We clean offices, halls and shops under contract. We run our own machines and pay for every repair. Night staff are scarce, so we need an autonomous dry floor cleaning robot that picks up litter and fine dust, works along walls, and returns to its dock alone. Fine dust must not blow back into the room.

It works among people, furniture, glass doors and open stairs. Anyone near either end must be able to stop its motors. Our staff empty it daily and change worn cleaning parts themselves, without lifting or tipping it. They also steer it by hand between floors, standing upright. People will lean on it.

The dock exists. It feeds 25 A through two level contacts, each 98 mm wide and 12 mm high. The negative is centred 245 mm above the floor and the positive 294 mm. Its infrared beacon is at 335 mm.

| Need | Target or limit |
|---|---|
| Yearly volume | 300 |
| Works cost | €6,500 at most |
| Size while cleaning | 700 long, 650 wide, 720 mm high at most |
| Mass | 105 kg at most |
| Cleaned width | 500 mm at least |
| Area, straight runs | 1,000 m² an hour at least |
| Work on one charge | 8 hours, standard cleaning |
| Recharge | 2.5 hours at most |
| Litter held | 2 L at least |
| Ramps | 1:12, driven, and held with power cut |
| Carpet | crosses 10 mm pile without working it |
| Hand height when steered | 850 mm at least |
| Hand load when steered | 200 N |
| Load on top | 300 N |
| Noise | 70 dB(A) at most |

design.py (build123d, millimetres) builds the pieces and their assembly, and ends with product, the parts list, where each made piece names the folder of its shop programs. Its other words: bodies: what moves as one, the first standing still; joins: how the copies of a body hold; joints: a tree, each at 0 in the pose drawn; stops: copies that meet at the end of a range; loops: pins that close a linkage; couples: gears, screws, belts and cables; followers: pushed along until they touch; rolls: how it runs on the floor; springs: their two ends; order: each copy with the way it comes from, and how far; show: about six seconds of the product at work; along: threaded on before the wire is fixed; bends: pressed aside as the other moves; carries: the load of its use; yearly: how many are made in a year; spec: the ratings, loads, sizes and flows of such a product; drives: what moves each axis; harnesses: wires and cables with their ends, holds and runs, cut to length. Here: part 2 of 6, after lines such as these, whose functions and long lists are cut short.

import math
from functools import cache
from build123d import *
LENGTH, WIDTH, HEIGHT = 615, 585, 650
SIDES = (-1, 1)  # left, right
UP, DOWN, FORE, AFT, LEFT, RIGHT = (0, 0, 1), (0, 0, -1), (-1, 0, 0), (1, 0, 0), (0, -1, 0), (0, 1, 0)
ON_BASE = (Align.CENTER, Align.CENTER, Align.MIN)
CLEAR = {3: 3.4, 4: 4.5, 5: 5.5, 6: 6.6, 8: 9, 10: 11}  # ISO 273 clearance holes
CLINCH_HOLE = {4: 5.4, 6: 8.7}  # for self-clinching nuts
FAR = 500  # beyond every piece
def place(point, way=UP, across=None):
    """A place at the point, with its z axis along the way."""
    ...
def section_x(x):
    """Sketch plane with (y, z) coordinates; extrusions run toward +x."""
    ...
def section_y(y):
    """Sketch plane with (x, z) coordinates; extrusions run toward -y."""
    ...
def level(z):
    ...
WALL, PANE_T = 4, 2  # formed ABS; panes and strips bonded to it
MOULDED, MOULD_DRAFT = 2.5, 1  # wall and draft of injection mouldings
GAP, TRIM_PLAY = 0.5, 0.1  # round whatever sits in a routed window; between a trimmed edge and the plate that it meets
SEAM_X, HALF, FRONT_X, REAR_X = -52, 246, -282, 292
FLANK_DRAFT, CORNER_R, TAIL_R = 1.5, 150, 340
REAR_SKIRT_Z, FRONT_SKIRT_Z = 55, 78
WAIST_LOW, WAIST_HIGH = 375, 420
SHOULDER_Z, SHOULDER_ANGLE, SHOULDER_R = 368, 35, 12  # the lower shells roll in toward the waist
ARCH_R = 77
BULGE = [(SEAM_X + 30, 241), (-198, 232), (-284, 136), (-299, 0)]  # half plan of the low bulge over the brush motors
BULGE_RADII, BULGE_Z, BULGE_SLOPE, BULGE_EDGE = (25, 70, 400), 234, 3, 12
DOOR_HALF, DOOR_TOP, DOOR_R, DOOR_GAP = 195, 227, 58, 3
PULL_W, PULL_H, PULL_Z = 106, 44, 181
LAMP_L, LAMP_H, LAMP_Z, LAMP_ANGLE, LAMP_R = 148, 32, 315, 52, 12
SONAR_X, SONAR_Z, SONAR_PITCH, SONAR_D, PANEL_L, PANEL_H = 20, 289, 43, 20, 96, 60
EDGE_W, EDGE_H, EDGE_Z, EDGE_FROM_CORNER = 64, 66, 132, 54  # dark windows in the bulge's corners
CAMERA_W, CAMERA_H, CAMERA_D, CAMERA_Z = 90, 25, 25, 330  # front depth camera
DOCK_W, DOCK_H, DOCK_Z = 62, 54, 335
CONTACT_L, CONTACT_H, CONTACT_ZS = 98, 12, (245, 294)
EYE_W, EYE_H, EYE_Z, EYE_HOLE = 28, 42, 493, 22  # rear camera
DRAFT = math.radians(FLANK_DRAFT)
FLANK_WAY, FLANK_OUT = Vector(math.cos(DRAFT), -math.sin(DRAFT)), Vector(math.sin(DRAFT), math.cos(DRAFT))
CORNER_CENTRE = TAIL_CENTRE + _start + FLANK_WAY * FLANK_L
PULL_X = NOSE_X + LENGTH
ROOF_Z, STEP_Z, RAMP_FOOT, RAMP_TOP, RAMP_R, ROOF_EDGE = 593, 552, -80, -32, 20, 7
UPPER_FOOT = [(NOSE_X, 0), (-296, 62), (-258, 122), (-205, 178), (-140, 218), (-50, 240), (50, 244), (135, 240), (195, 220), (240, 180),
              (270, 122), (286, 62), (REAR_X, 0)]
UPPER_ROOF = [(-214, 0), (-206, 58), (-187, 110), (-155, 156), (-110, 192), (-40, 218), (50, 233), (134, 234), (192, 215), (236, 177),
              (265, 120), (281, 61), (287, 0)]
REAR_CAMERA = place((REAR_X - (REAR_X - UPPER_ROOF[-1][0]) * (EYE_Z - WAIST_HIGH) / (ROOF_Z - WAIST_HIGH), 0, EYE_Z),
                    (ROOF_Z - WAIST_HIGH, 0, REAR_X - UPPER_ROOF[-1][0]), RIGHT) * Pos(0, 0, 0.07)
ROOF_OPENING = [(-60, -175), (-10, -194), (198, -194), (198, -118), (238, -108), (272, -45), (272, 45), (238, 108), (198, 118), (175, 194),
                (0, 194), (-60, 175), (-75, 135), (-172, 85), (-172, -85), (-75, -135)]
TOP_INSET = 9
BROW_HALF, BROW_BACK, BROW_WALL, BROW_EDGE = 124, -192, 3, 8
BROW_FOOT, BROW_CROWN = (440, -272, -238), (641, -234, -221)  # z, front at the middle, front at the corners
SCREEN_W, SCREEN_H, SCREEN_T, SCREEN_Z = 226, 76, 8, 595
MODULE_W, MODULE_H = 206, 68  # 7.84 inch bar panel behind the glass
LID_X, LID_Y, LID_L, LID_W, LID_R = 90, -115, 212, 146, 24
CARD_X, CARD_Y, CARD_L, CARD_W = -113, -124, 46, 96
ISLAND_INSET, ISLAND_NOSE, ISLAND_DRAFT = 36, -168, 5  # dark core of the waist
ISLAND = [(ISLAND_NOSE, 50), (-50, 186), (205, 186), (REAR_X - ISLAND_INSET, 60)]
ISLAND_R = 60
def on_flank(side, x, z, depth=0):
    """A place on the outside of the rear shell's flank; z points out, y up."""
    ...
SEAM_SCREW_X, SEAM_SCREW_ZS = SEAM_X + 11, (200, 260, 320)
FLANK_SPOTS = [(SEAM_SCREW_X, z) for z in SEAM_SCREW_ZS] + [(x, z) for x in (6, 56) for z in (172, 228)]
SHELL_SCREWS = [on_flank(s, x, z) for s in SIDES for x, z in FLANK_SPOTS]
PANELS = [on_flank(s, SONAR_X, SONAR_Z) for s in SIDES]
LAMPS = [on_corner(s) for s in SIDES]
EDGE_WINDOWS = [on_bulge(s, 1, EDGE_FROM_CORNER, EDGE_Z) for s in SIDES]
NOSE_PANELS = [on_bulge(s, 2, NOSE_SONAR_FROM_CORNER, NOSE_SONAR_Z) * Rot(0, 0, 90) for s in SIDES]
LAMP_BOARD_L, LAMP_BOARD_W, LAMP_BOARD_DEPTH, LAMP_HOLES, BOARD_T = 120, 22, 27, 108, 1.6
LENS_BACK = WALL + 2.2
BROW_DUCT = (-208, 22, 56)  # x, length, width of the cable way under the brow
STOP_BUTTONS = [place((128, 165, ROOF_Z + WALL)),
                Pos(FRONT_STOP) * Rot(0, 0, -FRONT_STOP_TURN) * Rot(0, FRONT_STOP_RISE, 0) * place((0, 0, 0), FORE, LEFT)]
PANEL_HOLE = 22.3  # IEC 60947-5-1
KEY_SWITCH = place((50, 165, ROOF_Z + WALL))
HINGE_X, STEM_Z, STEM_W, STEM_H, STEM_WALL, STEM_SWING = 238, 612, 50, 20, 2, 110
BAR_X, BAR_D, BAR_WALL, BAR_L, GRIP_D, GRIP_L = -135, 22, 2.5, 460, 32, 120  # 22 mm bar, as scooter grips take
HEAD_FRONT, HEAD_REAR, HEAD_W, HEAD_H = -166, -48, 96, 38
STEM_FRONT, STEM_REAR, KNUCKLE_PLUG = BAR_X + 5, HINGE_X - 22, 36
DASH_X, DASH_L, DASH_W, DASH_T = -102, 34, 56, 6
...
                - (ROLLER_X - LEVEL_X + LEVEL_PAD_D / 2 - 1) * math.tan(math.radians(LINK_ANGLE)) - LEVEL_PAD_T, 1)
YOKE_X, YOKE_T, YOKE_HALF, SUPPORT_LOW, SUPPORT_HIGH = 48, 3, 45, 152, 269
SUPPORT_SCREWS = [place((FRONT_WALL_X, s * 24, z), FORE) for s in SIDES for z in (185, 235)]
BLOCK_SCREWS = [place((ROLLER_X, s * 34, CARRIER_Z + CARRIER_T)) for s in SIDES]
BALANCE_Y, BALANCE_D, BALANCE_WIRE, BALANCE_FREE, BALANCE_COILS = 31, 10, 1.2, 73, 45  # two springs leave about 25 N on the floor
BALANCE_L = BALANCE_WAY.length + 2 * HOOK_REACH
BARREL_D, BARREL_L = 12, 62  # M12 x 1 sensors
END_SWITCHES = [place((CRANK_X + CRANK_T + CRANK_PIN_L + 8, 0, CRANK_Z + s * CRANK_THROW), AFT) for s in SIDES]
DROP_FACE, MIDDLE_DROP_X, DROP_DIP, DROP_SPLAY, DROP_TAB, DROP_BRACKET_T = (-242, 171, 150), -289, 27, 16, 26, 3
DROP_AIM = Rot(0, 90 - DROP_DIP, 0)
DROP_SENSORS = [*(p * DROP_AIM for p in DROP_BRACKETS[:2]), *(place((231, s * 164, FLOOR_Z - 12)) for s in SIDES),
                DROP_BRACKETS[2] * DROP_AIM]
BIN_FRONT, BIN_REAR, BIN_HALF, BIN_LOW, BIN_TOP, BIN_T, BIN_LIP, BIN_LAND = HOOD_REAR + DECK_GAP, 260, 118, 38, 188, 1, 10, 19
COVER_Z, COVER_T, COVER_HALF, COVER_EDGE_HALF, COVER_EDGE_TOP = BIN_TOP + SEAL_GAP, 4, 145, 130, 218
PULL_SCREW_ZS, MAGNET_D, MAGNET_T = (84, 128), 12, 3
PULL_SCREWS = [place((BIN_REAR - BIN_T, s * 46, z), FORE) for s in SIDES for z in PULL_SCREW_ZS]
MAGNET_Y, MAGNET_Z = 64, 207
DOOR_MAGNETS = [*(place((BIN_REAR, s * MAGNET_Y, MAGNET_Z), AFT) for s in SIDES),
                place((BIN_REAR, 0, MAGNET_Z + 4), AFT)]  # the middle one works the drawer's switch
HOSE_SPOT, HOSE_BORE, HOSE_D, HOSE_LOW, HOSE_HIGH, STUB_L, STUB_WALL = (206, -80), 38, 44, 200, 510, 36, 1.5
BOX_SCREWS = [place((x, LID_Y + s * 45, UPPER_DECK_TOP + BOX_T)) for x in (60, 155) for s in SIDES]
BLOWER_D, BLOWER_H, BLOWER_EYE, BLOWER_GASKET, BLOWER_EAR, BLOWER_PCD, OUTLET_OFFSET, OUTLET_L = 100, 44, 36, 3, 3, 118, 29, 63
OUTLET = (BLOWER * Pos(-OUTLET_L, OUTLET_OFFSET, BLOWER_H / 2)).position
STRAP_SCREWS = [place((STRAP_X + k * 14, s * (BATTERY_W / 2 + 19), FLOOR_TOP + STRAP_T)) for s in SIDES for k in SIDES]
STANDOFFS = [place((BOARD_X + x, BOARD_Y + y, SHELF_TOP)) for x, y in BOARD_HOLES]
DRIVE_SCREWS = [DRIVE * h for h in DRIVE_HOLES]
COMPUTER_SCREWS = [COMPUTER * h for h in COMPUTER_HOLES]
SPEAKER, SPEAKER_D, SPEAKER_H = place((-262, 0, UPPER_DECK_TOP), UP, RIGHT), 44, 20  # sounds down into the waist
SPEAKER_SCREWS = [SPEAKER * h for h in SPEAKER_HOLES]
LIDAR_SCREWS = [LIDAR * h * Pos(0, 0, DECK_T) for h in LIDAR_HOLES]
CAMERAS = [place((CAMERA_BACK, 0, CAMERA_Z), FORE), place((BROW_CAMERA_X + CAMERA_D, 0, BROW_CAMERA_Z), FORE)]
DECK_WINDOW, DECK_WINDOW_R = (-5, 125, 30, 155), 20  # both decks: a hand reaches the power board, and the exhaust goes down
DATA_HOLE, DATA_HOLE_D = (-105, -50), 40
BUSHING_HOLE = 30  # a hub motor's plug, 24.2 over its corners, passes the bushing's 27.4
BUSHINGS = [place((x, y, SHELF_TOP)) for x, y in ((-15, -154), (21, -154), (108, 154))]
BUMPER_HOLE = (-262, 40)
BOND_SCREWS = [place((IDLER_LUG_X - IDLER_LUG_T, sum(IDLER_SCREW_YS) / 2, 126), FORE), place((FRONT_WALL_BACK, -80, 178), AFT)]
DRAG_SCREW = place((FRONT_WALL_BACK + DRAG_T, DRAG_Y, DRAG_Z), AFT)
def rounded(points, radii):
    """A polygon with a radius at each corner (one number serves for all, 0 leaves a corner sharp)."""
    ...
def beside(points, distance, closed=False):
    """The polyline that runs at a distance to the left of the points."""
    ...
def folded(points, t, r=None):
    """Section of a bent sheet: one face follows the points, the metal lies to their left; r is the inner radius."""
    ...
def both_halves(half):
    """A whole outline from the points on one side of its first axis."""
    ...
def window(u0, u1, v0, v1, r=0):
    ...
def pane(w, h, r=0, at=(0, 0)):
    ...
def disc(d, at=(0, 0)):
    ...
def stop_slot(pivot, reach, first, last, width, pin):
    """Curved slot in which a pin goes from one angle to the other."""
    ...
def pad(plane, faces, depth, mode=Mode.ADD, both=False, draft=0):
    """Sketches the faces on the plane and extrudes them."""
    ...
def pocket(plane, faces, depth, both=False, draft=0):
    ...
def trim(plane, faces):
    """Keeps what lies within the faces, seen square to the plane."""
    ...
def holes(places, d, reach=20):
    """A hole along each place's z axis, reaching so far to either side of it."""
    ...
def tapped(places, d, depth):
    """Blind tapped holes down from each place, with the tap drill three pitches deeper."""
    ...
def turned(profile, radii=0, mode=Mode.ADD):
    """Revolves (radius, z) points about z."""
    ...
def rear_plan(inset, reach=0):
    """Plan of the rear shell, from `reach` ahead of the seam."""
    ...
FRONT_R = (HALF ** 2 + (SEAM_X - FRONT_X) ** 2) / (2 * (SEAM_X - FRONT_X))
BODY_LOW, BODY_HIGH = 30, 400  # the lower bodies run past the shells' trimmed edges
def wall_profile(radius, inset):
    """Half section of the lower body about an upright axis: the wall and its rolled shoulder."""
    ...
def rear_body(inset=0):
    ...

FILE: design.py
def bulge_plan(inset):
    radii = [0, *(r - inset for r in BULGE_RADII)]
    return rounded(beside(both_halves(BULGE), inset), radii + radii[-2::-1])


@cache
def front_body(inset=0):
    with BuildPart() as bulge:
        pad(level(BODY_LOW), bulge_plan(inset), BULGE_Z)
        slope = math.radians(BULGE_SLOPE)
        split(bisect_by=Plane((SEAM_X, 0, BULGE_Z), z_dir=(-math.sin(slope), 0, math.cos(slope))).offset(-inset), keep=Keep.BOTTOM)
        fillet([e for e in bulge.faces().sort_by(Axis.Z)[-1].edges() if e.center().X < SEAM_X], BULGE_EDGE - inset)
    with BuildPart() as drum:
        turned(wall_profile(FRONT_R, inset), [0, 0, SHOULDER_R - inset, 0, 0])
    with BuildPart() as body:
        add(bulge.part)
        with Locations((FRONT_X + FRONT_R, 0)):
            add(drum.part)
    return body.part


def upper_plan(z, inset=0):
    """Outline of the upper shell at a height, `inset` inside its slanted wall."""
    knots = list(range(2 * len(UPPER_FOOT) - 1))
    foot, roof = (Edge.make_spline([Vector(*p) for p in both_halves(half[::-1])], periodic=True, parameters=knots)
                  for half in (UPPER_FOOT, UPPER_ROOF))
    rise, points = ROOF_Z - WAIST_HIGH, []
    at = lambda curve, u: Vector(curve.geom_adaptor().Value(u))
    for u in knots[:-1]:
        here, on = (at(foot, v) + (at(roof, v) - at(foot, v)) * ((z - WAIST_HIGH) / rise) for v in (u, u + 0.001))
        inward = Vector(UP).cross(on - here).normalized()
        points.append(here + inward * inset * math.hypot(1, (at(roof, u) - at(foot, u)).dot(inward) / rise))
    return Face(Wire([Edge.make_spline(points, periodic=True, parameters=knots)]))


ROOF_LINE = [(-FAR, STEP_Z), (RAMP_FOOT, STEP_Z), (RAMP_TOP, ROOF_Z), (FAR, ROOF_Z)]


@cache
def upper_body(inset=0):
    """Reaches below the waist, where the shell is trimmed."""
    low = WAIST_HIGH - 20 - inset
    with BuildPart() as body:
        loft([Pos(0, 0, z) * upper_plan(z, inset) for z in (low, ROOF_Z + 5)], ruled=True)
        pocket(section_y(0), rounded([*beside(ROOF_LINE, -inset), (FAR, 2 * FAR), (-FAR, 2 * FAR)],
                                     [0, RAMP_R + WALL + inset, RAMP_R - inset, 0, 0, 0]), FAR, both=True)
        wall = body.faces().filter_by(GeomType.BSPLINE)[0]
        fillet([e for e in wall.edges() if e.bounding_box().min.Z > WAIST_HIGH], ROOF_EDGE - inset)
    return body.part


@cache
def brow_body(inset=0):
    sections = []
    for z, middle, corner in (BROW_FOOT, BROW_CROWN):
        lean = (z - STEP_Z) * math.tan(math.radians(MOULD_DRAFT))
        half, back, z = BROW_HALF - inset - lean, BROW_BACK - inset - lean, z - inset
        front = Edge.make_three_point_arc((corner + inset, half, z), (middle + inset, 0, z), (corner + inset, -half, z))
        sections.append(Face(Wire([front, *Wire.make_polygon([front @ 1, (back, -half, z), (back, half, z), front @ 0],
                                                             close=False).edges()])))
    with BuildPart() as body:
        loft(sections, ruled=True)
        fillet([e for e in body.edges() if e.center().Z > BROW_FOOT[0] + 1], BROW_EDGE - inset)
    return body.part


@cache
def waist_body(inset=0):
    """The waist cover's floor with the island on it."""
    floor = WAIST_LOW - inset
    with BuildPart() as body:
        with BuildSketch(level(floor)):
            add(rounded(beside(both_halves(ISLAND), -inset, closed=True), ISLAND_R - inset))
        extrude(amount=UPPER_DECK_Z + 10 - floor, taper=ISLAND_DRAFT)
        pad(level(floor), pane(LENGTH + 55, WIDTH - 30), -20)
        fillet([e for e in body.edges() if abs(e.center().Z - floor) < 0.01 and abs(e.center().X) < REAR_X and abs(e.center().Y) < HALF],
               WALL + inset)
    return body.part


def deck_plan(inset):
    """Plan of the whole lower body at the waist."""
    front = disc(2 * (FRONT_R - inset), (FRONT_X + FRONT_R, 0)).edge()
    rear = [e for e in rear_plan(inset).edges() if e.center().X > SEAM_X + 1]
    y = HALF - inset / math.cos(DRAFT)
    return Face(Wire([*rear, Edge.make_three_point_arc((SEAM_X, y), front @ 0.5, (SEAM_X, -y))]))


# ---------------------------------------------------------------- skin: routed openings, as (plane outside the shell, outlines)
def door_outline(gap):
    return rounded([(gap - DOOR_HALF, 0), (DOOR_HALF - gap, 0), (DOOR_HALF - gap, DOOR_TOP - gap), (gap - DOOR_HALF, DOOR_TOP - gap)],
                   [0, 0, DOOR_R - gap, DOOR_R - gap])


def wheel_arch():
    return window(-ARCH_R, ARCH_R, 0, WHEEL_R + ARCH_R, [0, 0, ARCH_R - 1, ARCH_R - 1])


def side_plane(side):
    return Plane((0, side * HALF, 0), (-side, 0, 0), (0, side, 0))


def rear_openings():
    tail = [door_outline(0), pane(DOCK_W + 2 * GAP, DOCK_H + 2 * GAP, 6, (0, DOCK_Z)),
            *(pane(CONTACT_L + 4, CONTACT_H + 2, 4, (0, z)) for z in CONTACT_ZS)]
    flank = lambda s: [wheel_arch(), pane(PANEL_L - 20, PANEL_H - 24, 6, (-s * SONAR_X, SONAR_Z))]
    return [(section_x(REAR_X), tail),
            *((side_plane(s), flank(s)) for s in SIDES),
            *((Plane(p), [pane(LAMP_L + 2 * GAP, LAMP_H + 2 * GAP, LAMP_R + GAP)]) for p in LAMPS)]


def front_openings():
    nose = [pane(CAMERA_W + 2, CAMERA_H + 2, 9, (0, CAMERA_Z)), pane(BARREL_D + 4, 22, 7, (0, DROP_FACE[2] - 3))]
    return [(Plane((BULGE[-1][0], 0, 0), LEFT, FORE), nose),
            *((Plane(p), [pane(PANEL_L - 20, PANEL_H - 24, 6)]) for p in NOSE_PANELS),
            *((Plane(p), [pane(EDGE_W + 2 * GAP, EDGE_H + 2 * GAP, 10 + GAP)]) for p in EDGE_WINDOWS),
            *((side_plane(s), [wheel_arch()]) for s in SIDES)]


def door_openings():
    return [(section_x(REAR_X), [pane(PULL_W + 2 * GAP, PULL_H + 2 * GAP, 5 + GAP, (0, PULL_Z))])]


def upper_openings():
    x, length, width = BROW_DUCT
    return [(level(ROOF_Z), [rounded(ROOF_OPENING, 10), pane(length, width, 8, (x, 0))])]


def waist_openings():
    return [(level(WAIST_LOW), [disc(LIDAR_D + 2, (LIDAR_X, 0)), *(disc(POST_D + 1, p) for p in POST_SPOTS)])]


ROUTED_DEPTH = 85


def route(openings):
    for plane, faces in openings:
        pocket(plane.offset(2), faces, -ROUTED_DEPTH)


# ---------------------------------------------------------------- skin: pieces
def rear_blank():
    """The rear shell as it comes off the forming tool."""
    with BuildPart() as shell:
        add(rear_body())
        trim(section_y(0), window(SEAM_X + GAP, FAR, REAR_SKIRT_Z, WAIST_LOW))
        add(rear_body(WALL), mode=Mode.SUBTRACT)
    return shell.part


def make_rear_shell():
    with BuildPart() as shell:
        add(rear_blank())
        route(rear_openings())
        holes(SHELL_SCREWS, 5)
    return shell.part


def front_blank():
    with BuildPart() as shell:
        add(front_body())
        trim(section_y(0), window(-FAR, SEAM_X - GAP, FRONT_SKIRT_Z + TRIM_PLAY, WAIST_LOW))
        add(front_body(WALL), mode=Mode.SUBTRACT)
    return shell.part


def make_front_shell():
    with BuildPart() as shell:
        add(front_blank())
        route(front_openings())
    return shell.part


def door_blank():
    with BuildPart() as door:
        add(rear_blank())
        pad(section_x(CORNER_CENTRE.X), window(DOOR_GAP - DOOR_HALF, DOOR_HALF - DOOR_GAP, 0, DOOR_TOP - DOOR_GAP), FAR, Mode.INTERSECT)
    return door.part


def make_door():
    with BuildPart() as door:
        add(door_blank())
        trim(section_x(0), door_outline(DOOR_GAP))
        route(door_openings())
    return door.part


def upper_blank():
    with BuildPart() as shell:
        add(upper_body())
        split(bisect_by=level(WAIST_HIGH))
        add(upper_body(WALL), mode=Mode.SUBTRACT)
    return shell.part


def make_upper_shell():
    with BuildPart() as shell:
        add(upper_blank())
        route(upper_openings())
        holes([REAR_CAMERA], EYE_HOLE)
        holes(STOP_BUTTONS[1:], PANEL_HOLE)
        holes(TOP_SCREWS, 6)
    return shell.part


WAIST_INSET = 10.5  # the cover lies just inside the shells' rolled edge


def waist_blank():
    box = deck_plan(WAIST_INSET).bounding_box()
    with BuildPart() as cover:
        add(waist_body())
        pad(level(DECK_TOP), window(box.min.X, box.max.X, box.min.Y, box.max.Y), UPPER_DECK_Z - TRIM_PLAY - DECK_TOP, Mode.INTERSECT)
        add(waist_body(WALL), mode=Mode.SUBTRACT)
    return cover.part


def make_waist_cover():
    with BuildPart() as cover:
        add(waist_blank())
        trim(level(0), deck_plan(WAIST_INSET))
        route(waist_openings())
    return cover.part


def top_outline():
    """Plan of the grey top: it follows the shell's rim over the step, the ramp and the roof."""
    def rim(x, z):
        return max(p.Y for p in upper_plan(z, TOP_INSET).edge().find_intersection_points(Axis((x, 0, 0), RIGHT)))
    arcs = [[(x, rim(x, STEP_Z)) for x in (BROW_BACK + 2, -150, RAMP_FOOT - 15)]]
    arcs += [[(x, rim(x, ROOF_Z)) for x in xs] for xs in ((RAMP_TOP + 15, 50, 120), (120, 180, 228))]
    arcs[1][0] = (RAMP_TOP + 15, arcs[0][-1][1] + 7)  # the cut edge stays square over the ramp
    with BuildSketch() as outline:
        with BuildLine():
            for points in arcs:
                ThreePointArc(*points)
            Line(arcs[0][-1], arcs[1][0])
            mirror(about=Plane.XZ)
            (x0, y0), (x1, y1) = arcs[0][0], arcs[-1][-1]
            Line((x0, y0), (x0, -y0))
            ThreePointArc((x1, y1), (UPPER_ROOF[-1][0] - TOP_INSET, 0), (x1, -y1))
        make_face()
    return outline.sketch


def make_top_cover():
    with BuildPart() as top:
        pad(section_y(0), folded(ROOF_LINE, WALL, RAMP_R), HALF, both=True)
        trim(level(0), top_outline())
        slots = [Pos(HINGE_X, s * (CHEEK_Y + CHEEK_T / 2)) * window(-CHEEK_R - 2, CHEEK_REAR - HINGE_X + 2, -CHEEK_T / 2 - 1,
                                                                    CHEEK_T / 2 + 1, 1) for s in SIDES]
        pocket(level(ROOF_Z), [pane(LID_L + 2, LID_W + 2, LID_R + 1, (LID_X, LID_Y)), disc(STEM_CABLE_HOLE, (STEM_CABLE_X, 0)), *slots],
               WALL)
        pocket(Plane(KEY_SWITCH), window(-1.6, 1.6, 0, 13), -WALL)
        holes([STOP_BUTTONS[0], KEY_SWITCH], PANEL_HOLE)
        holes(TOP_SCREWS, 6)
    return top.part


def make_lid():
    with BuildPart() as lid:
        pad(Plane.XY, pane(LID_L, LID_W, LID_R), WALL)
        pocket(Plane.XY, pane(26, 40, 8, (LID_L / 2, 0)), WALL)  # finger notch
    return lid.part


def make_card_pad():
    """Light pad on the step, where staff hold their card."""
    with BuildPart() as plate:
        pad(Plane.XY, pane(CARD_L, CARD_W, 8), PANE_T)
    return plate.part


@cache
def brow_windows():
    """For the camera and for the screen; the mould's two slides form them."""
    with BuildPart() as camera:
        pad(Plane(CAMERAS[1]).offset(CAMERA_D - 11), pane(CAMERA_W + 0.1, CAMERA_H + 0.1, 8), 80, draft=-MOULD_DRAFT)
    with BuildPart() as screen:
        pad(section_x(BROW_BACK - 8), pane(MODULE_W + GAP, MODULE_H + GAP, 1, (0, SCREEN_Z)), 60, draft=-MOULD_DRAFT)
    return camera.part, screen.part


@cache
def brow_land():
    """Blunts the lower edge of the brow's face, where it would run out to nothing on the shell."""
    edge = (brow_body(1) - upper_body()).edges().filter_by(lambda e: e.length > BROW_HALF).sort_by(Axis.Z)[0]
    points = sorted((p.Y, p.Z) for p in (edge @ (k / 12) for k in range(13)))
    with BuildPart() as land:
        with BuildSketch(section_x(BROW_BACK)):
            with BuildLine():
                Spline(*points)
                Polyline(points[0], (-BROW_HALF - 9, points[0][1]), (-BROW_HALF - 9, WAIST_HIGH), (BROW_HALF + 9, WAIST_HIGH),
                         (BROW_HALF + 9, points[-1][1]), points[-1])
            make_face()
        extrude(amount=-100)
    return land.part


def make_brow():
    with BuildPart() as brow:
        add(brow_body())
        for other in (brow_body(BROW_WALL), upper_body(), brow_land(), *brow_windows()):
            add(other, mode=Mode.SUBTRACT)
    return brow.part


def make_tail_light():
    """Diffuser that follows the shell's corner, with a bonding flange and two posts for the LED board."""
    def ring(outer, inner):
        return disc(2 * (CORNER_R + outer), (0, -CORNER_R)) - disc(2 * (CORNER_R + inner), (0, -CORNER_R))

    def patch(outer, inner, grow, draft=MOULD_DRAFT):
        with BuildPart() as part:
            pad(Plane.XZ, ring(outer, inner), LAMP_H, both=True)
            pad(level(-35), pane(LAMP_L + 2 * grow, LAMP_H + 2 * grow, LAMP_R + grow), 40, Mode.INTERSECT, draft=draft)
        return part.part

    with BuildPart() as lens:
        add(patch(1.5, -LENS_BACK, 0.4))
        add(patch(-WALL - 0.2, -LENS_BACK, 6, draft=0))
        add(patch(-1, -LENS_BACK - 1, -2), mode=Mode.SUBTRACT)
        for s in SIDES:
            pad(level(-LAMP_BOARD_DEPTH), disc(6, (s * LAMP_HOLES / 2, 0)), LAMP_BOARD_DEPTH - 10, draft=-0.6)
            pocket(level(-LAMP_BOARD_DEPTH), disc(2.4, (s * LAMP_HOLES / 2, 0)), 15.5, draft=0.6)
    return lens.part


def make_sonar_panel():
    with BuildPart() as panel:
        pad(Plane.XY, pane(PANEL_L, PANEL_H, 8), PANE_T)
        pocket(Plane.XY, [disc(SONAR_D + 0.4, (s * SONAR_PITCH / 2, 0)) for s in SIDES], PANE_T)
    return panel.part


def make_edge_window():
    """Infrared-clear pane, bonded over the opening."""
    with BuildPart() as glass:
        pad(Plane.XY, pane(EDGE_W + 12, EDGE_H + 12, 14), PANE_T)
    return glass.part


@cache
def finger_room():
    """Behind the grip's lip; the mould reaches it through a window in the base."""
    with BuildPart() as room:
        top = PULL_Z + PULL_H / 2 - MOULDED
        pad(section_x(BIN_REAR), window(2 - PULL_W / 2, PULL_W / 2 - 2, top - 14, top, 3), PULL_X - MOULDED - BIN_REAR, draft=MOULD_DRAFT)
    return room.part


def make_door_pull():
    """A tray that is screwed to the bin and bonded to the door, with a cup that stands through the door."""
    base, floor = section_x(BIN_REAR), section_x(BIN_REAR + MOULDED)

    def tray(inset):
        return window(inset - MAGNET_Y - 14, MAGNET_Y + 14 - inset, PULL_SCREW_ZS[0] - 14 + inset, MAGNET_Z + 14 - inset, 8 - inset)

    with BuildPart() as pull:
        pad(base, tray(0), 30, draft=MOULD_DRAFT)
        pocket(floor, tray(MOULDED + 0.5), 30, draft=-MOULD_DRAFT)
        add(rear_body(WALL + 0.1), mode=Mode.INTERSECT)
        pad(base, pane(PULL_W + 1, PULL_H + 1, 5.5, (0, PULL_Z)), PULL_X - BIN_REAR, draft=MOULD_DRAFT)
        pocket(floor, pane(PULL_W - 6, PULL_H - 17, 2, (0, PULL_Z - 5.5)), PULL_X - BIN_REAR, draft=-MOULD_DRAFT)
        add(finger_room(), mode=Mode.SUBTRACT)
        for p in PULL_SCREWS:
            pad(base, disc(8, (p.position.Y, p.position.Z)), 12, draft=MOULD_DRAFT)
            pocket(base, disc(3.2, (p.position.Y, p.position.Z)), 12, draft=0.6)
        for p in DOOR_MAGNETS:
            pad(Plane(p), disc(MAGNET_D + 4.5), MAGNET_T + 2, draft=MOULD_DRAFT)
        holes(DOOR_MAGNETS, MAGNET_D + 0.2, MAGNET_T)
    return pull.part


# ---------------------------------------------------------------- steering stem
CABLE_GROOVE = 14  # depth of the cable's way in the knuckle


def make_stem():
    with BuildPart() as stem:
        pad(section_x(STEM_FRONT), pane(STEM_W, STEM_H, 4, (0, STEM_Z)), STEM_REAR - STEM_FRONT)
        pocket(section_x(STEM_FRONT), pane(STEM_W - 2 * STEM_WALL, STEM_H - 2 * STEM_WALL, 4 - STEM_WALL, (0, STEM_Z)), FAR)
        holes(KNUCKLE_SCREWS, CLEAR[5], 4)
        holes([HANDLEBAR], BAR_D, STEM_W)  # notched to the bar
        holes([place((DASH_X + 3, 0, STEM_Z + STEM_H / 2))], STEM_CABLE_HOLE, 4)
    return stem.part


def make_knuckle():
    """Round-ended block on the hinge pin, with a tongue in the stem."""
    with BuildPart() as block:
        with BuildSketch(section_y(STEM_W / 2)):
            add(window(STEM_REAR - HINGE_X, 0, -STEM_H / 2, STEM_H / 2))
            Circle(STEM_H / 2)
        extrude(amount=STEM_W)
        pad(section_x(STEM_REAR - HINGE_X), pane(TONGUE_W, TONGUE_H, 2.5), -KNUCKLE_PLUG)
        holes([place((0, 0, 0), RIGHT)], HINGE_PIN + 0.1, STEM_W)
        holes([Pos(-HINGE_X, 0, -STEM_Z) * p for p in KNUCKLE_SCREWS], 5, STEM_H)
        pocket(level(-STEM_H / 2), window(-FAR, STEM_CABLE_X - HINGE_X + 6, -5, 5, 4.5), CABLE_GROOVE)
    return block.part


def head_body(inset):
    """Half of the head, up from its seam."""
    outline = both_halves([(HEAD_FRONT, HEAD_W / 2 - 6), (-100, HEAD_W / 2), (HEAD_REAR, STEM_W / 2 + 11)])
    with BuildPart() as body:
        pad(Plane.XY, rounded(beside(outline, -inset, closed=True), [r - inset for r in (16, 60, 10, 10, 60, 16)]), HEAD_H / 2 - inset,
            draft=3)
        fillet(body.edges().group_by(Axis.Z)[-1], 7 - inset)
    return body.part


def head_shell(boss_d):
    with BuildPart() as shell:
        add(head_body(0))
        add(head_body(MOULDED), mode=Mode.SUBTRACT)
        for spot in HEAD_BOSSES:
            pad(Plane.XY, disc(boss_d, spot), HEAD_H / 2 - 2, draft=-MOULD_DRAFT)
        pocket(Plane.XY, pane(20, STEM_W + 0.6, 0, (HEAD_REAR, 0)), STEM_H / 2, draft=MOULD_DRAFT)
        holes([place((BAR_X, 0, 0), RIGHT)], BAR_D, HEAD_W)
    return shell.part


def make_head_top():
    with BuildPart() as top:
        add(head_shell(7.8))
        for spot in HEAD_BOSSES:
            pocket(Plane.XY, disc(3.2, spot), HEAD_H / 2 - MOULDED + 0.3, draft=0.6)
        pocket(level(HEAD_H / 2), pane(DASH_L - 8, DASH_W - 14, 3, (DASH_X, 0)), -MOULDED)
    return top.part


def make_head_bottom():
    with BuildPart() as bottom:
        add(head_shell(10))
        for spot in HEAD_BOSSES:
            pocket(Plane.XY, disc(4.2, spot), MOULDED)
            pocket(level(MOULDED), disc(7.6, spot), HEAD_H / 2, draft=-0.6)
    return bottom.part


def make_handlebar():
    with BuildPart() as bar:
        pad(Plane.XY, disc(BAR_D) - disc(BAR_D - 2 * BAR_WALL), BAR_L / 2, both=True)
    return bar.part


def make_grip():
    with BuildPart() as grip:
        r, bore = GRIP_D / 2, BAR_D / 2 - 0.3
        turned([(bore, 0), (r + 2, 0), (r + 2, 5), (r - 1, 8), (r, GRIP_L / 2), (r - 1, GRIP_L - 10), (r + 1, GRIP_L - 6), (r + 1, GRIP_L),
                (0, GRIP_L), (0, GRIP_L - 5), (bore, GRIP_L - 5)], [0, 1, 1, 0, 200, 0, 1, 3, 0, 0, 0])
    return grip.part


@cache
def make_right_cheek():
    """Stands on the upper deck and reaches through the top to the stem's pin."""
    front, rear, foot, top = HINGE_X - CHEEK_R, CHEEK_REAR, UPPER_DECK_TOP, CHEEK_TOP
    with BuildPart() as cheek:
        pad(section_x(rear), folded([(CHEEK_Y, top + 2), (CHEEK_Y, foot), (CHEEK_Y + CHEEK_FOOT, foot)], CHEEK_T), -CHEEK_BASE)
        outline = [(rear - CHEEK_BASE, foot), (rear, foot), (rear, top - 10), (front, top + 2), (front, STEM_Z - 40),
                   (rear - CHEEK_BASE, foot + 30)]
        trim(Plane.XZ, rounded(outline, [0, 0, 8, 9, 0, 0]))
        holes([place((HINGE_X, CHEEK_Y, STEM_Z), RIGHT)], HINGE_PIN + 0.3)
        holes([STEM_STOP, STEM_LOCK], STEM_STOP_D + 0.2, FAR)
        holes(CHEEK_SCREWS, CLEAR[6], 6)
    return cheek.part


def make_left_cheek():
    return mirrored(make_right_cheek())


# ---------------------------------------------------------------- chassis
def mirrored(piece):
    with BuildPart() as other:
        add(mirror(piece, Plane.XZ, mode=Mode.PRIVATE))
    return other.part


def mortise(w, h, at):
    return pane(w + TENON_PLAY, h + TENON_PLAY, 0, at)


def make_floor_plate():
    with BuildPart() as floor:
        pad(level(FLOOR_Z), bulge_plan(FLOOR_INSET), FLOOR_T)
        trim(level(0), rounded(both_halves([(FLOOR_REAR, FRAME_OUT), (FLOOR_NOTCH_X, FRAME_OUT), (FLOOR_NOTCH_X, FAR), (-FAR, FAR)]), 0))
        holes(CASTOR_SCREWS + STRAP_SCREWS, 6)
        holes(SWEEPERS, SWEEPER_BOSS + 0.2)
        holes(SWEEPER_SCREWS, CLEAR[3])
        holes([place((*BUMPER_HOLE, FLOOR_Z))], 14)
    return floor.part


def make_castor_pad():
    """Lies either way up, for left and right; its origin is on the swivel axis."""
    x, y = CASTOR_SPOTS[1]
    with BuildPart() as plate:
        pad(Plane.XY, window(REAR_WALL_X - x, 70, BAY_HALF - y, 36, 4), FLOOR_T / 2, both=True)
        trim(Plane.XY, disc(2 * (CORNER_R - WALL - 1), (CORNER_CENTRE.X - x, CORNER_CENTRE.Y - y)))
        holes([Pos(-x, -y, -FLOOR_Z) * p for p in CASTOR_SCREWS], 6)
        holes([Pos(-x, -y, -FLOOR_Z) * p for p in DROP_SENSORS], BARREL_D)
        pocket(Plane.XY, mortise(TENON_W, FRAME_T, (0, FRAME_Y + FRAME_T / 2 - y)), FLOOR_T, both=True)
    return plate.part


def make_bumper_rail():
    with BuildPart() as rail:
        pad(level(FLOOR_Z), folded(both_halves(BUMPER_LINE), BUMPER_RAIL_T, BUMPER_R), -BUMPER_H)
        pocket(Plane(BUMPER_LEAD), window(-BUMPER_H, 3, -3, 3, 2), 2 * BUMPER_RAIL_T, both=True)  # notch for the lead
    return rail.part


def make_sensor_bracket():
    """Stands on the floor plate and aims a front drop sensor; its origin is the sensor's face."""
    tab = DROP_AIM * Pos(0, 0, DROP_TAB)
    tip, knee = ((tab * Pos(u, 0, 0)).position for u in (-11, 20))
    foot = FLOOR_TOP - DROP_FACE[2]
    with BuildPart() as bracket:
        pad(Plane.XZ, folded([(tip.X, tip.Z), (knee.X, knee.Z), (knee.X, foot)], DROP_BRACKET_T), 10, both=True)
        holes([tab], BARREL_D, 5)
    return bracket.part


@cache
def make_right_frame():
    with BuildPart() as frame:
        pad(section_x(0), folded([(FRAME_LIP, DECK_Z), (FRAME_Y, DECK_Z), (FRAME_Y, FLOOR_TOP)], FRAME_T, FRAME_BEND_R), FAR, both=True)
        trim(Plane.XZ, rounded(FRAME_OUTLINE, [0, 0, 6, 6, 12, 12, 0, 0, 10, 10, 0, 0, 5, 10, 10, 10]))
        pad(section_y(FRAME_OUT), pane(TENON_W, 2 * TENON_L, 0, (CASTOR_SPOTS[1][0], FLOOR_TOP)), FRAME_T)
        pocket(section_y(FRAME_OUT), [mortise(BULKHEAD_T, TENON_W, (FRONT_WALL_X + BULKHEAD_T / 2, WALL_TENON_Z)),
                                      mortise(TENON_W, SPRING_LUG_T, (SPRING_X, SPRING_LUG_TOP - SPRING_LUG_T / 2))], FRAME_T)
        pocket(section_y(FRAME_OUT), window(-15, 55, 284, 326, 10), FRAME_T)  # cable window
        holes(PIVOTS, PIVOT_THREAD)
        holes(ARM_STOPS, 6)
        holes([place((*p, DECK_Z)) for p in POST_SPOTS], 6)
    return frame.part


def make_left_frame():
    return mirrored(make_right_frame())


def make_front_bulkhead():
    with BuildPart() as wall:
        pad(section_x(FRONT_WALL_X), window(-FRAME_Y, FRAME_Y, FLOOR_TOP, BULKHEAD_TOP), BULKHEAD_T)
        pad(section_x(FRONT_WALL_X), pane(2 * (FRAME_Y + TENON_L), TENON_W, 0, (0, WALL_TENON_Z)), BULKHEAD_T)
        holes(SUPPORT_SCREWS, CLEAR[6])
        holes([BOND_SCREWS[1], DRAG_SCREW], 4)
        holes(SHELF_SCREWS, 5)
    return wall.part

def make_rear_bulkhead():
    with BuildPart() as wall:
        pad(section_x(REAR_WALL_X), window(-FRAME_Y, FRAME_Y, FLOOR_TOP, BULKHEAD_TOP), BULKHEAD_T)
        pocket(section_x(REAR_WALL_X), window(-BAY_HALF, BAY_HALF, 0, COVER_Z, 8), BULKHEAD_T)
        holes(SHELF_SCREWS, 5)
        holes(END_SWITCHES, BARREL_D, BARREL_L)
    return wall.part


@cache
def make_right_flank_bracket():
    """Channel behind the shell's flank that takes its seven screws."""
    along = Plane(on_flank(1, 0, 0, FLANK_DEPTH).position, FLANK_OUT, FLANK_WAY)
    with BuildPart() as bracket:
        pad(along.offset(FLANK_FRONT), folded([(-70, FLANK_LOW), (0, FLANK_LOW), (0, FLANK_HIGH), (-70, FLANK_HIGH)], FLANK_T),
            FLANK_REAR - FLANK_FRONT)
        trim(level(0), window(-FAR, FAR, FRAME_OUT, FAR))
        pocket(level(FLANK_LOW), window(24, FAR, 0, GUARD_OUT + 35, 4), FLANK_T)  # room to draw off the belt guard
        pocket(Plane(PANELS[1]), pane(2 * PANEL_L - 16, PANEL_H - 20, 6, (-PANEL_L / 2, 0)), -20)  # open aft: the sonar leaves with the shell
        holes(SHELL_SCREWS, 4)
    return bracket.part


def make_left_flank_bracket():
    return mirrored(make_right_flank_bracket())


PAD_SPOTS = FLANK_SPOTS[len(SEAM_SCREW_ZS):]
PAD_X, PAD_Z = (sum(p[k] for p in PAD_SPOTS) / len(PAD_SPOTS) for k in (0, 1))


def make_flank_pad():
    with BuildPart() as rubber:
        pad(Plane.XY, pane(68, 72, 6), PAD_T)
        pocket(Plane.XY, [disc(5, (x - PAD_X, z - PAD_Z)) for x, z in PAD_SPOTS], FLANK_DEPTH)
    return rubber.part


def make_seam_pad():
    """Fills the stack between bracket and seam strip."""
    with BuildPart() as rubber:
        pad(Plane.XY, pane(16, 138, 3), PAD_T - PANE_T)
        holes([place((0, z - SEAM_SCREW_ZS[1], 0)) for z in SEAM_SCREW_ZS], 5)
    return rubber.part


def make_seam_strip():
    """Bonded inside the front shell; the rear shell's seam screws go through it."""
    with BuildPart() as strip:
        pad(Plane.XZ, folded([(9, 0), (SEAM_X - SEAM_SCREW_X + 0.5, 0), (-29, -2.4)], PANE_T, 20), 75, both=True)
        holes([place((0, z - SEAM_SCREW_ZS[1], 0)) for z in SEAM_SCREW_ZS], 5.5)
    return strip.part


def make_shelf():
    front, rear, low = FRONT_WALL_X, REAR_WALL_BACK, SHELF_Z - 25
    with BuildPart() as shelf:
        pad(section_y(0), folded([(front, low), (front, SHELF_Z), (rear, SHELF_Z), (rear, low)], SHELF_T), SHELF_HALF, both=True)
        holes([place((YOKE_X - LIFTER_BOX_H / 2, 0, SHELF_Z))], LIFTER_MOTOR + 6.5)
        holes(BUSHINGS, BUSHING_HOLE)
        holes(SHELF_SCREWS, CLEAR[5])
        holes(STANDOFFS, 3)
        holes(DRIVE_SCREWS, 4)
    return shelf.part


def deck_openings():
    return [window(*DECK_WINDOW, DECK_WINDOW_R), disc(DATA_HOLE_D, DATA_HOLE), disc(HOSE_D + 8, HOSE_SPOT)]


def make_mid_deck():
    with BuildPart() as deck:
        pad(level(DECK_Z), deck_plan(9), DECK_T)
        pocket(level(DECK_Z), [*deck_openings(), disc(LIDAR_CABLE_HOLE, (LIDAR_X, 0)), *(disc(CLEAR[6], p) for p in POST_SPOTS)], DECK_T)
        holes(LIDAR_SCREWS, CLEAR[3])
    return deck.part


def make_upper_deck():
    with BuildPart() as deck:
        pad(level(UPPER_DECK_Z), upper_plan(UPPER_DECK_TOP, WALL + 1.5), UPPER_DECK_T)
        pocket(level(UPPER_DECK_Z),
               [*deck_openings(), disc(BLOWER_EYE, (OUTLET.X, OUTLET.Y)), *(disc(CLEAR[6], p) for p in POST_SPOTS),
                *(disc(CLEAR[5], p) for p in PILLARS)], UPPER_DECK_T)
        holes([SPEAKER, *(SPEAKER * Rot(0, 0, 60 * k) * Pos(0, 13) for k in range(6))], 8)
        holes(CHEEK_SCREWS, 6)
        holes(BOX_SCREWS, 5)
        holes(COMPUTER_SCREWS + SPEAKER_SCREWS, 4)
    return deck.part


POST_BORE, POST_L = 10, UPPER_DECK_Z - DECK_TOP


def make_waist_post():
    with BuildPart() as post:
        pad(Plane.XY, disc(POST_D) - disc(POST_BORE), POST_L)
    return post.part


PILLAR_THREAD = 14


def pillar(length):
    with BuildPart() as rod:
        pad(Plane.XY, disc(PILLAR_D), length)
        tapped([place((0, 0, length)), place((0, 0, 0), DOWN)], 5, PILLAR_THREAD)
    return rod.part


def make_front_pillar():
    return pillar(STEP_Z - WALL - UPPER_DECK_TOP)


def make_rear_pillar():
    return pillar(ROOF_Z - WALL - UPPER_DECK_TOP)


def make_beam_pillar():
    return pillar(BEAM_Z - UPPER_DECK_TOP)


def make_roof_beam():
    """Its screws go in through the upper wall and bear on the lower."""
    with BuildPart() as beam:
        for inset, mode in ((0, Mode.ADD), (BEAM_WALL, Mode.SUBTRACT)):
            pad(section_y(BEAM_TO), window(inset - BEAM_W / 2, BEAM_W / 2 - inset, inset, BEAM_H - inset, 3 - inset), BEAM_TO - BEAM_FROM, mode)
        holes([place((0, y, 0)) for y in BEAM_HOLE_YS], CLEAR[5], 5)
        holes([place((0, y, BEAM_H)) for y in BEAM_HOLE_YS], BEAM_ACCESS, 5)
    return beam.part


# ---------------------------------------------------------------- wheel suspension
@cache
def make_right_swing_arm():
    with BuildPart() as arm:
        pad(section_x(0), folded([(ARM_OUT, 0), (ARM_OUT, ARM_TAB_Z), (SPRING_Y + SEAT_D / 2 + 1, ARM_TAB_Z)], ARM_T, FRAME_BEND_R), FAR,
            both=True)
        trim(Plane.XZ, rounded(ARM_OUTLINE, [20, 20, 0, 0, 0, 0, 19, 19, 40, 20]))
        pocket(Plane(HUBS[1]), disc(HUB_SHAFT + 0.3) & pane(2 * HUB_SHAFT, HUB_FLATS + 0.2), -ARM_T)
        holes(PIVOTS, BOSS_D + 0.2)
        pocket(section_y(ARM_OUT), stop_slot(ARM_PIVOT, ARM_STOP_REACH, -ARM_BUMP, ARM_DROOP, ARM_STOP_SLOT, ARM_STOP_D), ARM_T)
        holes(SPRING_SEATS, SEAT_STUB + 0.2, 8)
    return arm.part


def make_left_swing_arm():
    return mirrored(make_right_swing_arm())


def make_spring_lug():
    """Stands out from the frame and takes the preload screw, on whose axis its origin lies."""
    root = FRAME_OUT - SPRING_Y
    with BuildPart() as lug:
        pad(Plane.XY, rounded([(-20, root), (20, root), (12, 12), (-12, 12)], [0, 0, 8, 8]), -SPRING_LUG_T)
        pad(Plane.XY, pane(TENON_W, 2 * TENON_L, 0, (0, root)), -SPRING_LUG_T)
        holes([Location()], PRELOAD_D)
    return lug.part


def make_arm_boss():
    with BuildPart() as boss:
        pad(Plane.XY, disc(BOSS_D) - disc(BOSS_BORE), BOSS_L)
        chamfer(boss.edges().filter_by(GeomType.CIRCLE), 0.5)
    return boss.part


SEAT_PROFILE = [(SEAT_STUB / 2, -4), (SEAT_STUB / 2, 0), (SEAT_D / 2, 0), (SEAT_D / 2, SEAT_T), (SEAT_SPIGOT / 2, SEAT_T),
                (SEAT_SPIGOT / 2, 11), (SEAT_SPIGOT / 2 - 1, 12)]


def make_spring_seat():
    with BuildPart() as seat:
        turned([(0, SEAT_PROFILE[0][1]), *SEAT_PROFILE, (0, SEAT_PROFILE[-1][1])])
    return seat.part


CAP_PROFILE = [(SEAT_D / 2, -CAP_T), *((r, z - SEAT_T) for r, z in SEAT_PROFILE[3:])]


def make_spring_cap():
    with BuildPart() as cap:
        turned([(0, -CAP_T), *CAP_PROFILE, (0, CAP_PROFILE[-1][1])])
        pocket(level(-CAP_T), disc(PRELOAD_D + 0.2), CAP_SOCKET)
    return cap.part


def coil(outer, wire, length):
    with BuildPart() as spring:
        pad(Plane.XY, disc(outer) - disc(outer - 2 * wire), length)
    return spring.part


def make_wheel_spring():
    return coil(SPRING_D, SPRING_WIRE, SPRING_L)


def make_balance_spring():
    """Coils and two eyes; its length counts to the middle of the eyes' wire."""
    mean = (BALANCE_D - BALANCE_WIRE) / 2
    eye = 2 * mean - BALANCE_WIRE / 4
    with BuildPart() as spring:
        pad(level(eye), disc(BALANCE_D), BALANCE_L - 2 * eye)
        pocket(level(eye + BALANCE_WIRE), disc(BALANCE_D - 2 * BALANCE_WIRE), BALANCE_L - 2 * (eye + BALANCE_WIRE))
        with Locations(*(place((0, 0, z), RIGHT) for z in (mean, BALANCE_L - mean))):
            Torus(mean, BALANCE_WIRE / 2)
        pad(Plane.XY, disc(2 * BALANCE_D), BALANCE_L, Mode.INTERSECT)
    return spring.part


def make_brush_spindle():
    """Takes the gear motor's 8 mm shaft above and the brush's 10 mm hexagon socket below."""
    with BuildPart() as spindle:
        pad(level(BRUSH_TOP), disc(SPINDLE_D), SPINDLE_TOP - BRUSH_TOP)
        pocket(level(SPINDLE_TOP), disc(SWEEPER_SHAFT), -SPINDLE_BORE_L)
        chamfer(spindle.edges().group_by(Axis.Z)[-1], 0.5)
        with BuildSketch(level(BRUSH_TOP)):
            RegularPolygon(SPINDLE_HEX / 2, 6, major_radius=False)
        extrude(amount=-SPINDLE_HEX_L)
        pocket(level(CATCH_Z), disc(SPINDLE_D) - disc(CATCH_D), CATCH_W)
        holes([place((SPINDLE_D / 2, 0, SPINDLE_SCREW_Z), AFT)], 4, SPINDLE_D / 2)
    return spindle.part


# ---------------------------------------------------------------- roller deck
def make_hood():
    rear = HOOD_REAR - HOOD_T
    with BuildPart() as hood:
        pad(section_y(0), folded([(rear - HOOD_T, HOOD_TOP + HOOD_FLANGE), (rear - HOOD_T, HOOD_TOP), (HOOD_FRONT + HOOD_BEVEL, HOOD_TOP),
                                  (HOOD_FRONT, HOOD_TOP - HOOD_BEVEL), (HOOD_FRONT, HOOD_LOW)], HOOD_T), HOOD_HALF, both=True)
        holes(FLAP_SCREWS, CLINCH_HOLE[4])
        holes(HATCH_SCREWS, CLINCH_HOLE[6])
        holes(WEIGHT_SCREWS, CLEAR[6], 5)
    return hood.part


def make_counterweight():
    with BuildPart() as block:
        Box(WEIGHT_L, WEIGHT_W, WEIGHT_H, align=ON_BASE)
        tapped(WEIGHT_HOLES, 6, 13)
    return block.part


def make_hood_back():
    """The roller's hatch, on two thumb screws behind the bin. It has the throat, and slides on the bin's seal as the deck lifts."""
    shoulder = HOOD_TOP + HOOD_FLANGE + 2  # passes under the bin's rails
    outline = both_halves([(HOOD_LOW, HOOD_HALF - GAP), (shoulder, HOOD_HALF - GAP), (shoulder, BIN_HALF), (HOOD_BACK_TOP, BIN_HALF)])
    with BuildPart() as back:
        pad(section_x(HOOD_REAR), rounded([(y, z) for z, y in outline], 4), -HOOD_T)
        pocket(section_x(HOOD_REAR), window(-THROAT_HALF, THROAT_HALF, THROAT_LOW, THROAT_HIGH, 6), -HOOD_T)
        holes(MOP_SCREWS, CLINCH_HOLE[4])
        holes(HATCH_SCREWS, CLEAR[6])
    return back.part


def end_outline(*crown):
    """An end of the hood; crown: the corners that stand above it, each with its radius."""
    front, top = HOOD_FRONT - 3, HOOD_TOP + 4
    corners = [((front, HOOD_LOW - 8), 4), ((HOOD_REAR, HOOD_LOW - 8), 4), ((HOOD_REAR, top), 4), *crown,
               ((front + HOOD_BEVEL + 1, top), 4), ((front, top - HOOD_BEVEL - 1), 4)]
    return rounded(*zip(*corners))


def housing_seat():
    holes(HOUSINGS, HOUSING_PILOT + 0.2)
    holes(HOUSING_SCREWS + SIDE_SCREWS, 4)


def make_idler_plate():
    """With its two thumb screws slackened it slides out along the slot in its arm, and lets go of the roller."""
    rear, neck = IDLER_LUG_X + END_T, IDLER_LUG_X - 2 * END_T
    first, last = IDLER_SCREW_YS[0], IDLER_SCREW_YS[1] + 2 * ROLLER_SHIFT
    with BuildPart() as plate:
        pad(section_y(-HOOD_HALF), end_outline(((neck, HOOD_TOP + 4), 4), ((neck, IDLER_ARM_TOP), 0), ((ROLLER_X, IDLER_ARM_TOP), 20)), END_T)
        pad(level(IDLER_ARM_LOW), folded([(neck, -END_OUT), (rear, -END_OUT), (rear, last + 9)], END_T), IDLER_ARM_H)
        with BuildSketch(section_x(rear)):
            with Locations(((first + last) / 2, IDLER_ARM_Z)):
                SlotCenterToCenter(last - first, 6.3)
        extrude(amount=-END_T, mode=Mode.SUBTRACT)
        housing_seat()
    return plate.part


def make_idler_lug():
    with BuildPart() as lug:
        pad(section_x(IDLER_LUG_X), window(IDLER_SCREW_YS[0] - 12, IDLER_SCREW_YS[1] + 12, HOOD_TOP, IDLER_ARM_TOP, [0, 0, 10, 10]),
            -IDLER_LUG_T)
        holes(IDLER_SCREWS, 6)
        holes(BOND_SCREWS[:1], 4)
    return lug.part


def make_level_post():
    """Stands on the hood's bevel."""
    foot = HOOD_TOP - HOOD_BEVEL + LEVEL_X - HOOD_FRONT
    with BuildPart() as post:
        half = LEVEL_W / 2
        pad(Plane.XZ, rounded([(-half, foot - half), (half, foot + half), (half, LEVEL_Z), (-half, LEVEL_Z)], [1, 0, 0, 0]), LEVEL_T / 2,
            both=True)
    return post.part


def make_drive_plate():
    with BuildPart() as plate:
        pad(section_y(END_OUT), end_outline(*(((ROLLER_X + s * MOTOR_D / 2, MOTOR_Z + MOTOR_D / 2), 20) for s in (1, -1))), END_T)
        housing_seat()
        with BuildSketch(Plane(MOTOR_AXIS)):  # the motor slides up to tighten the belt
            SlotCenterToCenter(2, MOTOR_PILOT + 0.4, rotation=90)
            with Locations(*(h.position for h in MOTOR_HOLES)):
                SlotCenterToCenter(2, CLEAR[4], rotation=90)
        extrude(amount=END_T, mode=Mode.SUBTRACT)
        holes(GUARD_SCREWS + BELT_COVER_SCREWS, 4, 40)
    return plate.part


HOUSING_IN = SHOULDER_Y - END_OUT  # the housing's inner end
HOUSING_SEAT = HOUSING_IN + 2 * BEARING_W + 0.1
ROLLER_BEARINGS = [p * Pos(0, 0, HOUSING_IN + k * BEARING_W) for p in HOUSINGS for k in (1, 0)]


def make_bearing_housing():
    with BuildPart() as housing:
        turned([(SEAT_BORE / 2, HOUSING_IN), (HOUSING_PILOT / 2, HOUSING_IN), (HOUSING_PILOT / 2, 0), (HOUSING_D / 2, 0),
                (HOUSING_D / 2, HOUSING_T),
                (HOUSING_LIP / 2, HOUSING_T), (HOUSING_LIP / 2, HOUSING_SEAT), (SEAT_BORE / 2, HOUSING_SEAT)])
        chamfer(housing.edges().filter_by(GeomType.CIRCLE).group_by(Axis.Z)[0], 0.5)
        holes(HOUSING_HOLES, CLEAR[4])
    return housing.part


SHAFT_FLAT_FROM, SHAFT_FLAT_TO = END_OUT + HOUSING_T, END_OUT + HOUSING_T + 12


def roller_stub(end):
    """Its nose centres the roller's core, and a cross pin turns with it."""
    with BuildPart() as stub:
        pad(level(SHAFT_TIP_Y), disc(SHAFT_D), SHOULDER_Y - SHAFT_TIP_Y)
        pad(level(SHOULDER_Y), disc(JOURNAL_D), 2 * BEARING_W)
        pad(level(SHOULDER_Y), disc(SHAFT_END_D), end - SHOULDER_Y)
        chamfer(stub.edges().group_by(Axis.Z)[0], 1)
        chamfer(stub.edges().group_by(Axis.Z)[-1], 0.5)
        holes([DRIVE_PIN], DRIVE_PIN_D)
    return stub.part


def make_idler_stub():
    return roller_stub(SHAFT_IDLE_Y)


def make_drive_stub():
    with BuildPart() as stub:
        add(roller_stub(SHAFT_DRIVE_Y))
        pocket(Plane.XZ, window(BEARING_BORE / 2 - SHAFT_FLAT, SHAFT_D, SHAFT_FLAT_FROM, SHAFT_FLAT_TO), SHAFT_D, both=True)
    return stub.part


DRIVE_PIN, DRIVE_PIN_D, DRIVE_PIN_L = place((0, 0, SHOULDER_Y - 4.5), AFT), 4, 28
STUBS = [place((ROLLER_X, 0, ROLLER_R), (0, s, 0)) for s in SIDES]


def guard_outline(grow):
    big, small = 29 + grow, 23 + grow
    lean = math.asin((big - small) / BELT_C)
    a, b, c, d = ((ROLLER_X + s * r * math.cos(lean), z + r * math.sin(lean))
                  for s, r, z in ((1, big, ROLLER_R), (1, small, MOTOR_Z), (-1, small, MOTOR_Z), (-1, big, ROLLER_R)))
    return Face(Wire([Edge.make_line(a, b), Edge.make_three_point_arc(b, (ROLLER_X, MOTOR_Z + small), c), Edge.make_line(c, d),
                      Edge.make_three_point_arc(d, (ROLLER_X, ROLLER_R - big), a)]))


def guard_bosses():
    return [disc(GUARD_BOSS, (p.position.X, p.position.Z)) for p in BELT_COVER_SCREWS]


def make_belt_guard():
    """The wall round the belt. It stays on: with its cover off, the belt slides off the roller's pulley and out between wall and tyre."""
    face, depth = section_y(GUARD_OUT), GUARD_OUT - END_OUT
    with BuildPart() as guard:
        for outline in (guard_outline(GUARD_WALL), *guard_bosses()):
            pad(face, outline, depth, draft=-MOULD_DRAFT)
        pad(section_y(END_OUT + GUARD_EAR), pane(84, 14, 5, (ROLLER_X, GUARD_SCREWS[0].position.Z)), GUARD_EAR, draft=-MOULD_DRAFT)
        pocket(face, guard_outline(0), depth, draft=-MOULD_DRAFT)
        for p in BELT_COVER_SCREWS:
            pocket(face, disc(CLEAR[4], (p.position.X, p.position.Z)), depth, draft=-0.6)
        holes(GUARD_SCREWS, CLEAR[4], 5)
    return guard.part


def make_belt_cover():
    """Flat, so that it slides aft from behind the tyre."""
    with BuildPart() as cover:
        pad(section_y(GUARD_OUT), [guard_outline(GUARD_WALL), *guard_bosses()], -BELT_COVER_T)
        holes(BELT_COVER_SCREWS, CLEAR[4])
    return cover.part


def strip(low, t):
    """A strip along the hood from a height up; its origin is at the middle screw."""
    with BuildPart() as band:
        pad(Plane.XY, window(-HOOD_HALF + 1, HOOD_HALF - 1, low - SKIRT_SCREW_Z, STRIP_H / 2, 2), t)
        holes([place((y, 0, 0)) for y in SKIRT_YS], CLEAR[4])
    return band.part


def make_front_flap():
    slits = range(FRINGE_PITCH, HOOD_HALF - FRINGE_PITCH // 2, FRINGE_PITCH)
    with BuildPart() as flap:
        add(strip(FLAP_Z, FRINGE_T))
        pocket(Plane.XY, [pane(FRINGE_SLIT, 2 * HOOD_LOW, 0, (y, -SKIRT_SCREW_Z)) for y in (0, *slits, *(-y for y in slits))], FRINGE_T)
    return flap.part


def make_rear_flap():
    return strip(FLAP_Z, SKIRT_T)


def make_clamp_strip():
    return strip(SKIRT_SCREW_Z - STRIP_H / 2, STRIP_T)


def make_side_skirt():
    """Closes an end of the hood to the floor, from the fringe to the rear flap; its origin is at the middle screw."""
    half, low, step = (HOOD_REAR - HOOD_FRONT) / 2 - GAP, FLAP_Z - SIDE_SCREW_Z, HOOD_LOW - SIDE_SCREW_Z - 4
    right = [(half, low), (half, step), (SIDE_STRIP_L / 2, step), (SIDE_STRIP_L / 2, STRIP_H / 2)]
    with BuildPart() as skirt:
        pad(Plane.XY, rounded([*right, *((-x, y) for x, y in right[::-1])], 1), SKIRT_T)
        holes(SIDE_HOLES, CLEAR[4])
    return skirt.part


def make_side_strip():
    with BuildPart() as band:
        pad(Plane.XY, pane(SIDE_STRIP_L, STRIP_H, 2), SIDE_STRIP_T)
        holes(SIDE_HOLES, CLEAR[4])
    return band.part


def make_mop_bracket():
    """Clamps the rear flap; its ears carry the mop's pins."""
    x, y, tip = HOOD_REAR + SKIRT_T, MOP_EAR_Y + MOP_BRACKET_T, MOP_PIVOT_X + MOP_STOP_REACH + 7
    with BuildPart() as bracket:
        pad(level(SKIRT_SCREW_Z), folded([(tip, y), (x, y), (x, -y), (tip, -y)], MOP_BRACKET_T), STRIP_H / 2, both=True)
        holes(MOP_SCREWS, CLEAR[4])
        holes(MOP_PIVOTS + MOP_STOPS, MOP_PIN_D)  # H7
    return bracket.part


def make_mop_carrier():
    """Trails on its own hinge and lays only its own weight on the cloth; the stop pins lift it with the deck."""
    low, top, nose, stop = CLOTH_T + HOOK_T, SKIRT_SCREW_Z + 9, MOP_PIVOT_X - 8, MOP_PIVOT_X + MOP_STOP_REACH
    y = MOP_HALF + MOP_T
    with BuildPart() as carrier:
        pad(section_x(nose), folded([(-y, top), (-y, low), (y, low), (y, top)], MOP_T), MOP_REAR - nose)
        trim(Plane.XZ, rounded([(MOP_FRONT, 0), (MOP_REAR, 0), (MOP_REAR, low + 14), (MOP_FRONT + 20, low + 14), (stop + 10, top), (nose, top),
                                (nose, top - 18), (stop - 4, low + 8), (MOP_FRONT, low + 8)], [0, 0, 4, 10, 10, 6, 6, 10, 0]))
        holes(MOP_PIVOTS, MOP_PIN_HOLE)
        pocket(Plane.XZ, stop_slot((MOP_PIVOT_X, SKIRT_SCREW_Z), MOP_STOP_REACH, -MOP_RISE, MOP_DROOP, MOP_PIN_HOLE, MOP_PIN_D), FAR,
               both=True)
    return carrier.part


def make_hook_tape():
    with BuildPart() as tape:
        pad(Plane.XY, pane(HOOK_W, 2 * MOP_HALF - 15), HOOK_T)
    return tape.part


def make_mop_cloth():
    with BuildPart() as cloth:
        pad(Plane.XY, pane(MOP_REAR - MOP_FRONT, 2 * MOP_HALF, 10), CLOTH_T)
    return cloth.part


def lip_seal(outline, profile, outward=True):
    """A ring of self-adhesive V profile on z = 0. outline(grow) is the line of its root, from which foot and lip run outward or inward."""
    width, high, t, lean = profile
    s, across = 1 if outward else -1, t / math.cos(math.radians(lean))
    with BuildPart() as seal:
        pad(Plane.XY, outline(max(0, s * across)), high, draft=-s * lean)
        pocket(Plane.XY, outline(min(0, s * across)), high, draft=-s * lean)
        pad(Plane.XY, outline(max(0, s * width)) - outline(min(0, s * width)), t)
    return seal.part


def grown(u0, u1, v0, v1, r):
    return lambda grow: window(u0 - grow, u1 + grow, v0 - grow, v1 + grow, r + grow)


def make_deck_seal():
    return lip_seal(grown(*PORT, 6), TALL_LIP)


# ---------------------------------------------------------------- deck lift
TILT_PIN = place((ROLLER_X, 0, TILT_Z), AFT)


def cross_places(pins):
    return [place((x, 0, z), RIGHT) for x, z in pins]


def make_tilt_lug():
    front, rear, top = ROLLER_X - LUG_OUT, ROLLER_X + LUG_OUT, CARRIER_Z - 1
    with BuildPart() as lug:
        pad(section_y(0), folded([(front, top), (front, HOOD_TOP), (rear, HOOD_TOP), (rear, top)], LUG_T), LUG_HALF, both=True)
        trim(level(0), [pane(2 * LUG_OUT, LUG_EAR, 0, (ROLLER_X, 0)), pane(BLOCK_W - 10, 2 * LUG_HALF, 4, (ROLLER_X, 0))])
        holes([TILT_PIN], PIN_D, 2 * LUG_OUT)
    return lug.part


BLOCK_HOLES = [place((0, p.position.Y, 0)) for p in BLOCK_SCREWS]


def make_pivot_block():
    with BuildPart() as block:
        Box(BLOCK_W, BLOCK_L, BLOCK_H)
        holes([place((0, 0, 0), AFT)], PIN_D, BLOCK_W)
        holes(BLOCK_HOLES, 6)
    return block.part
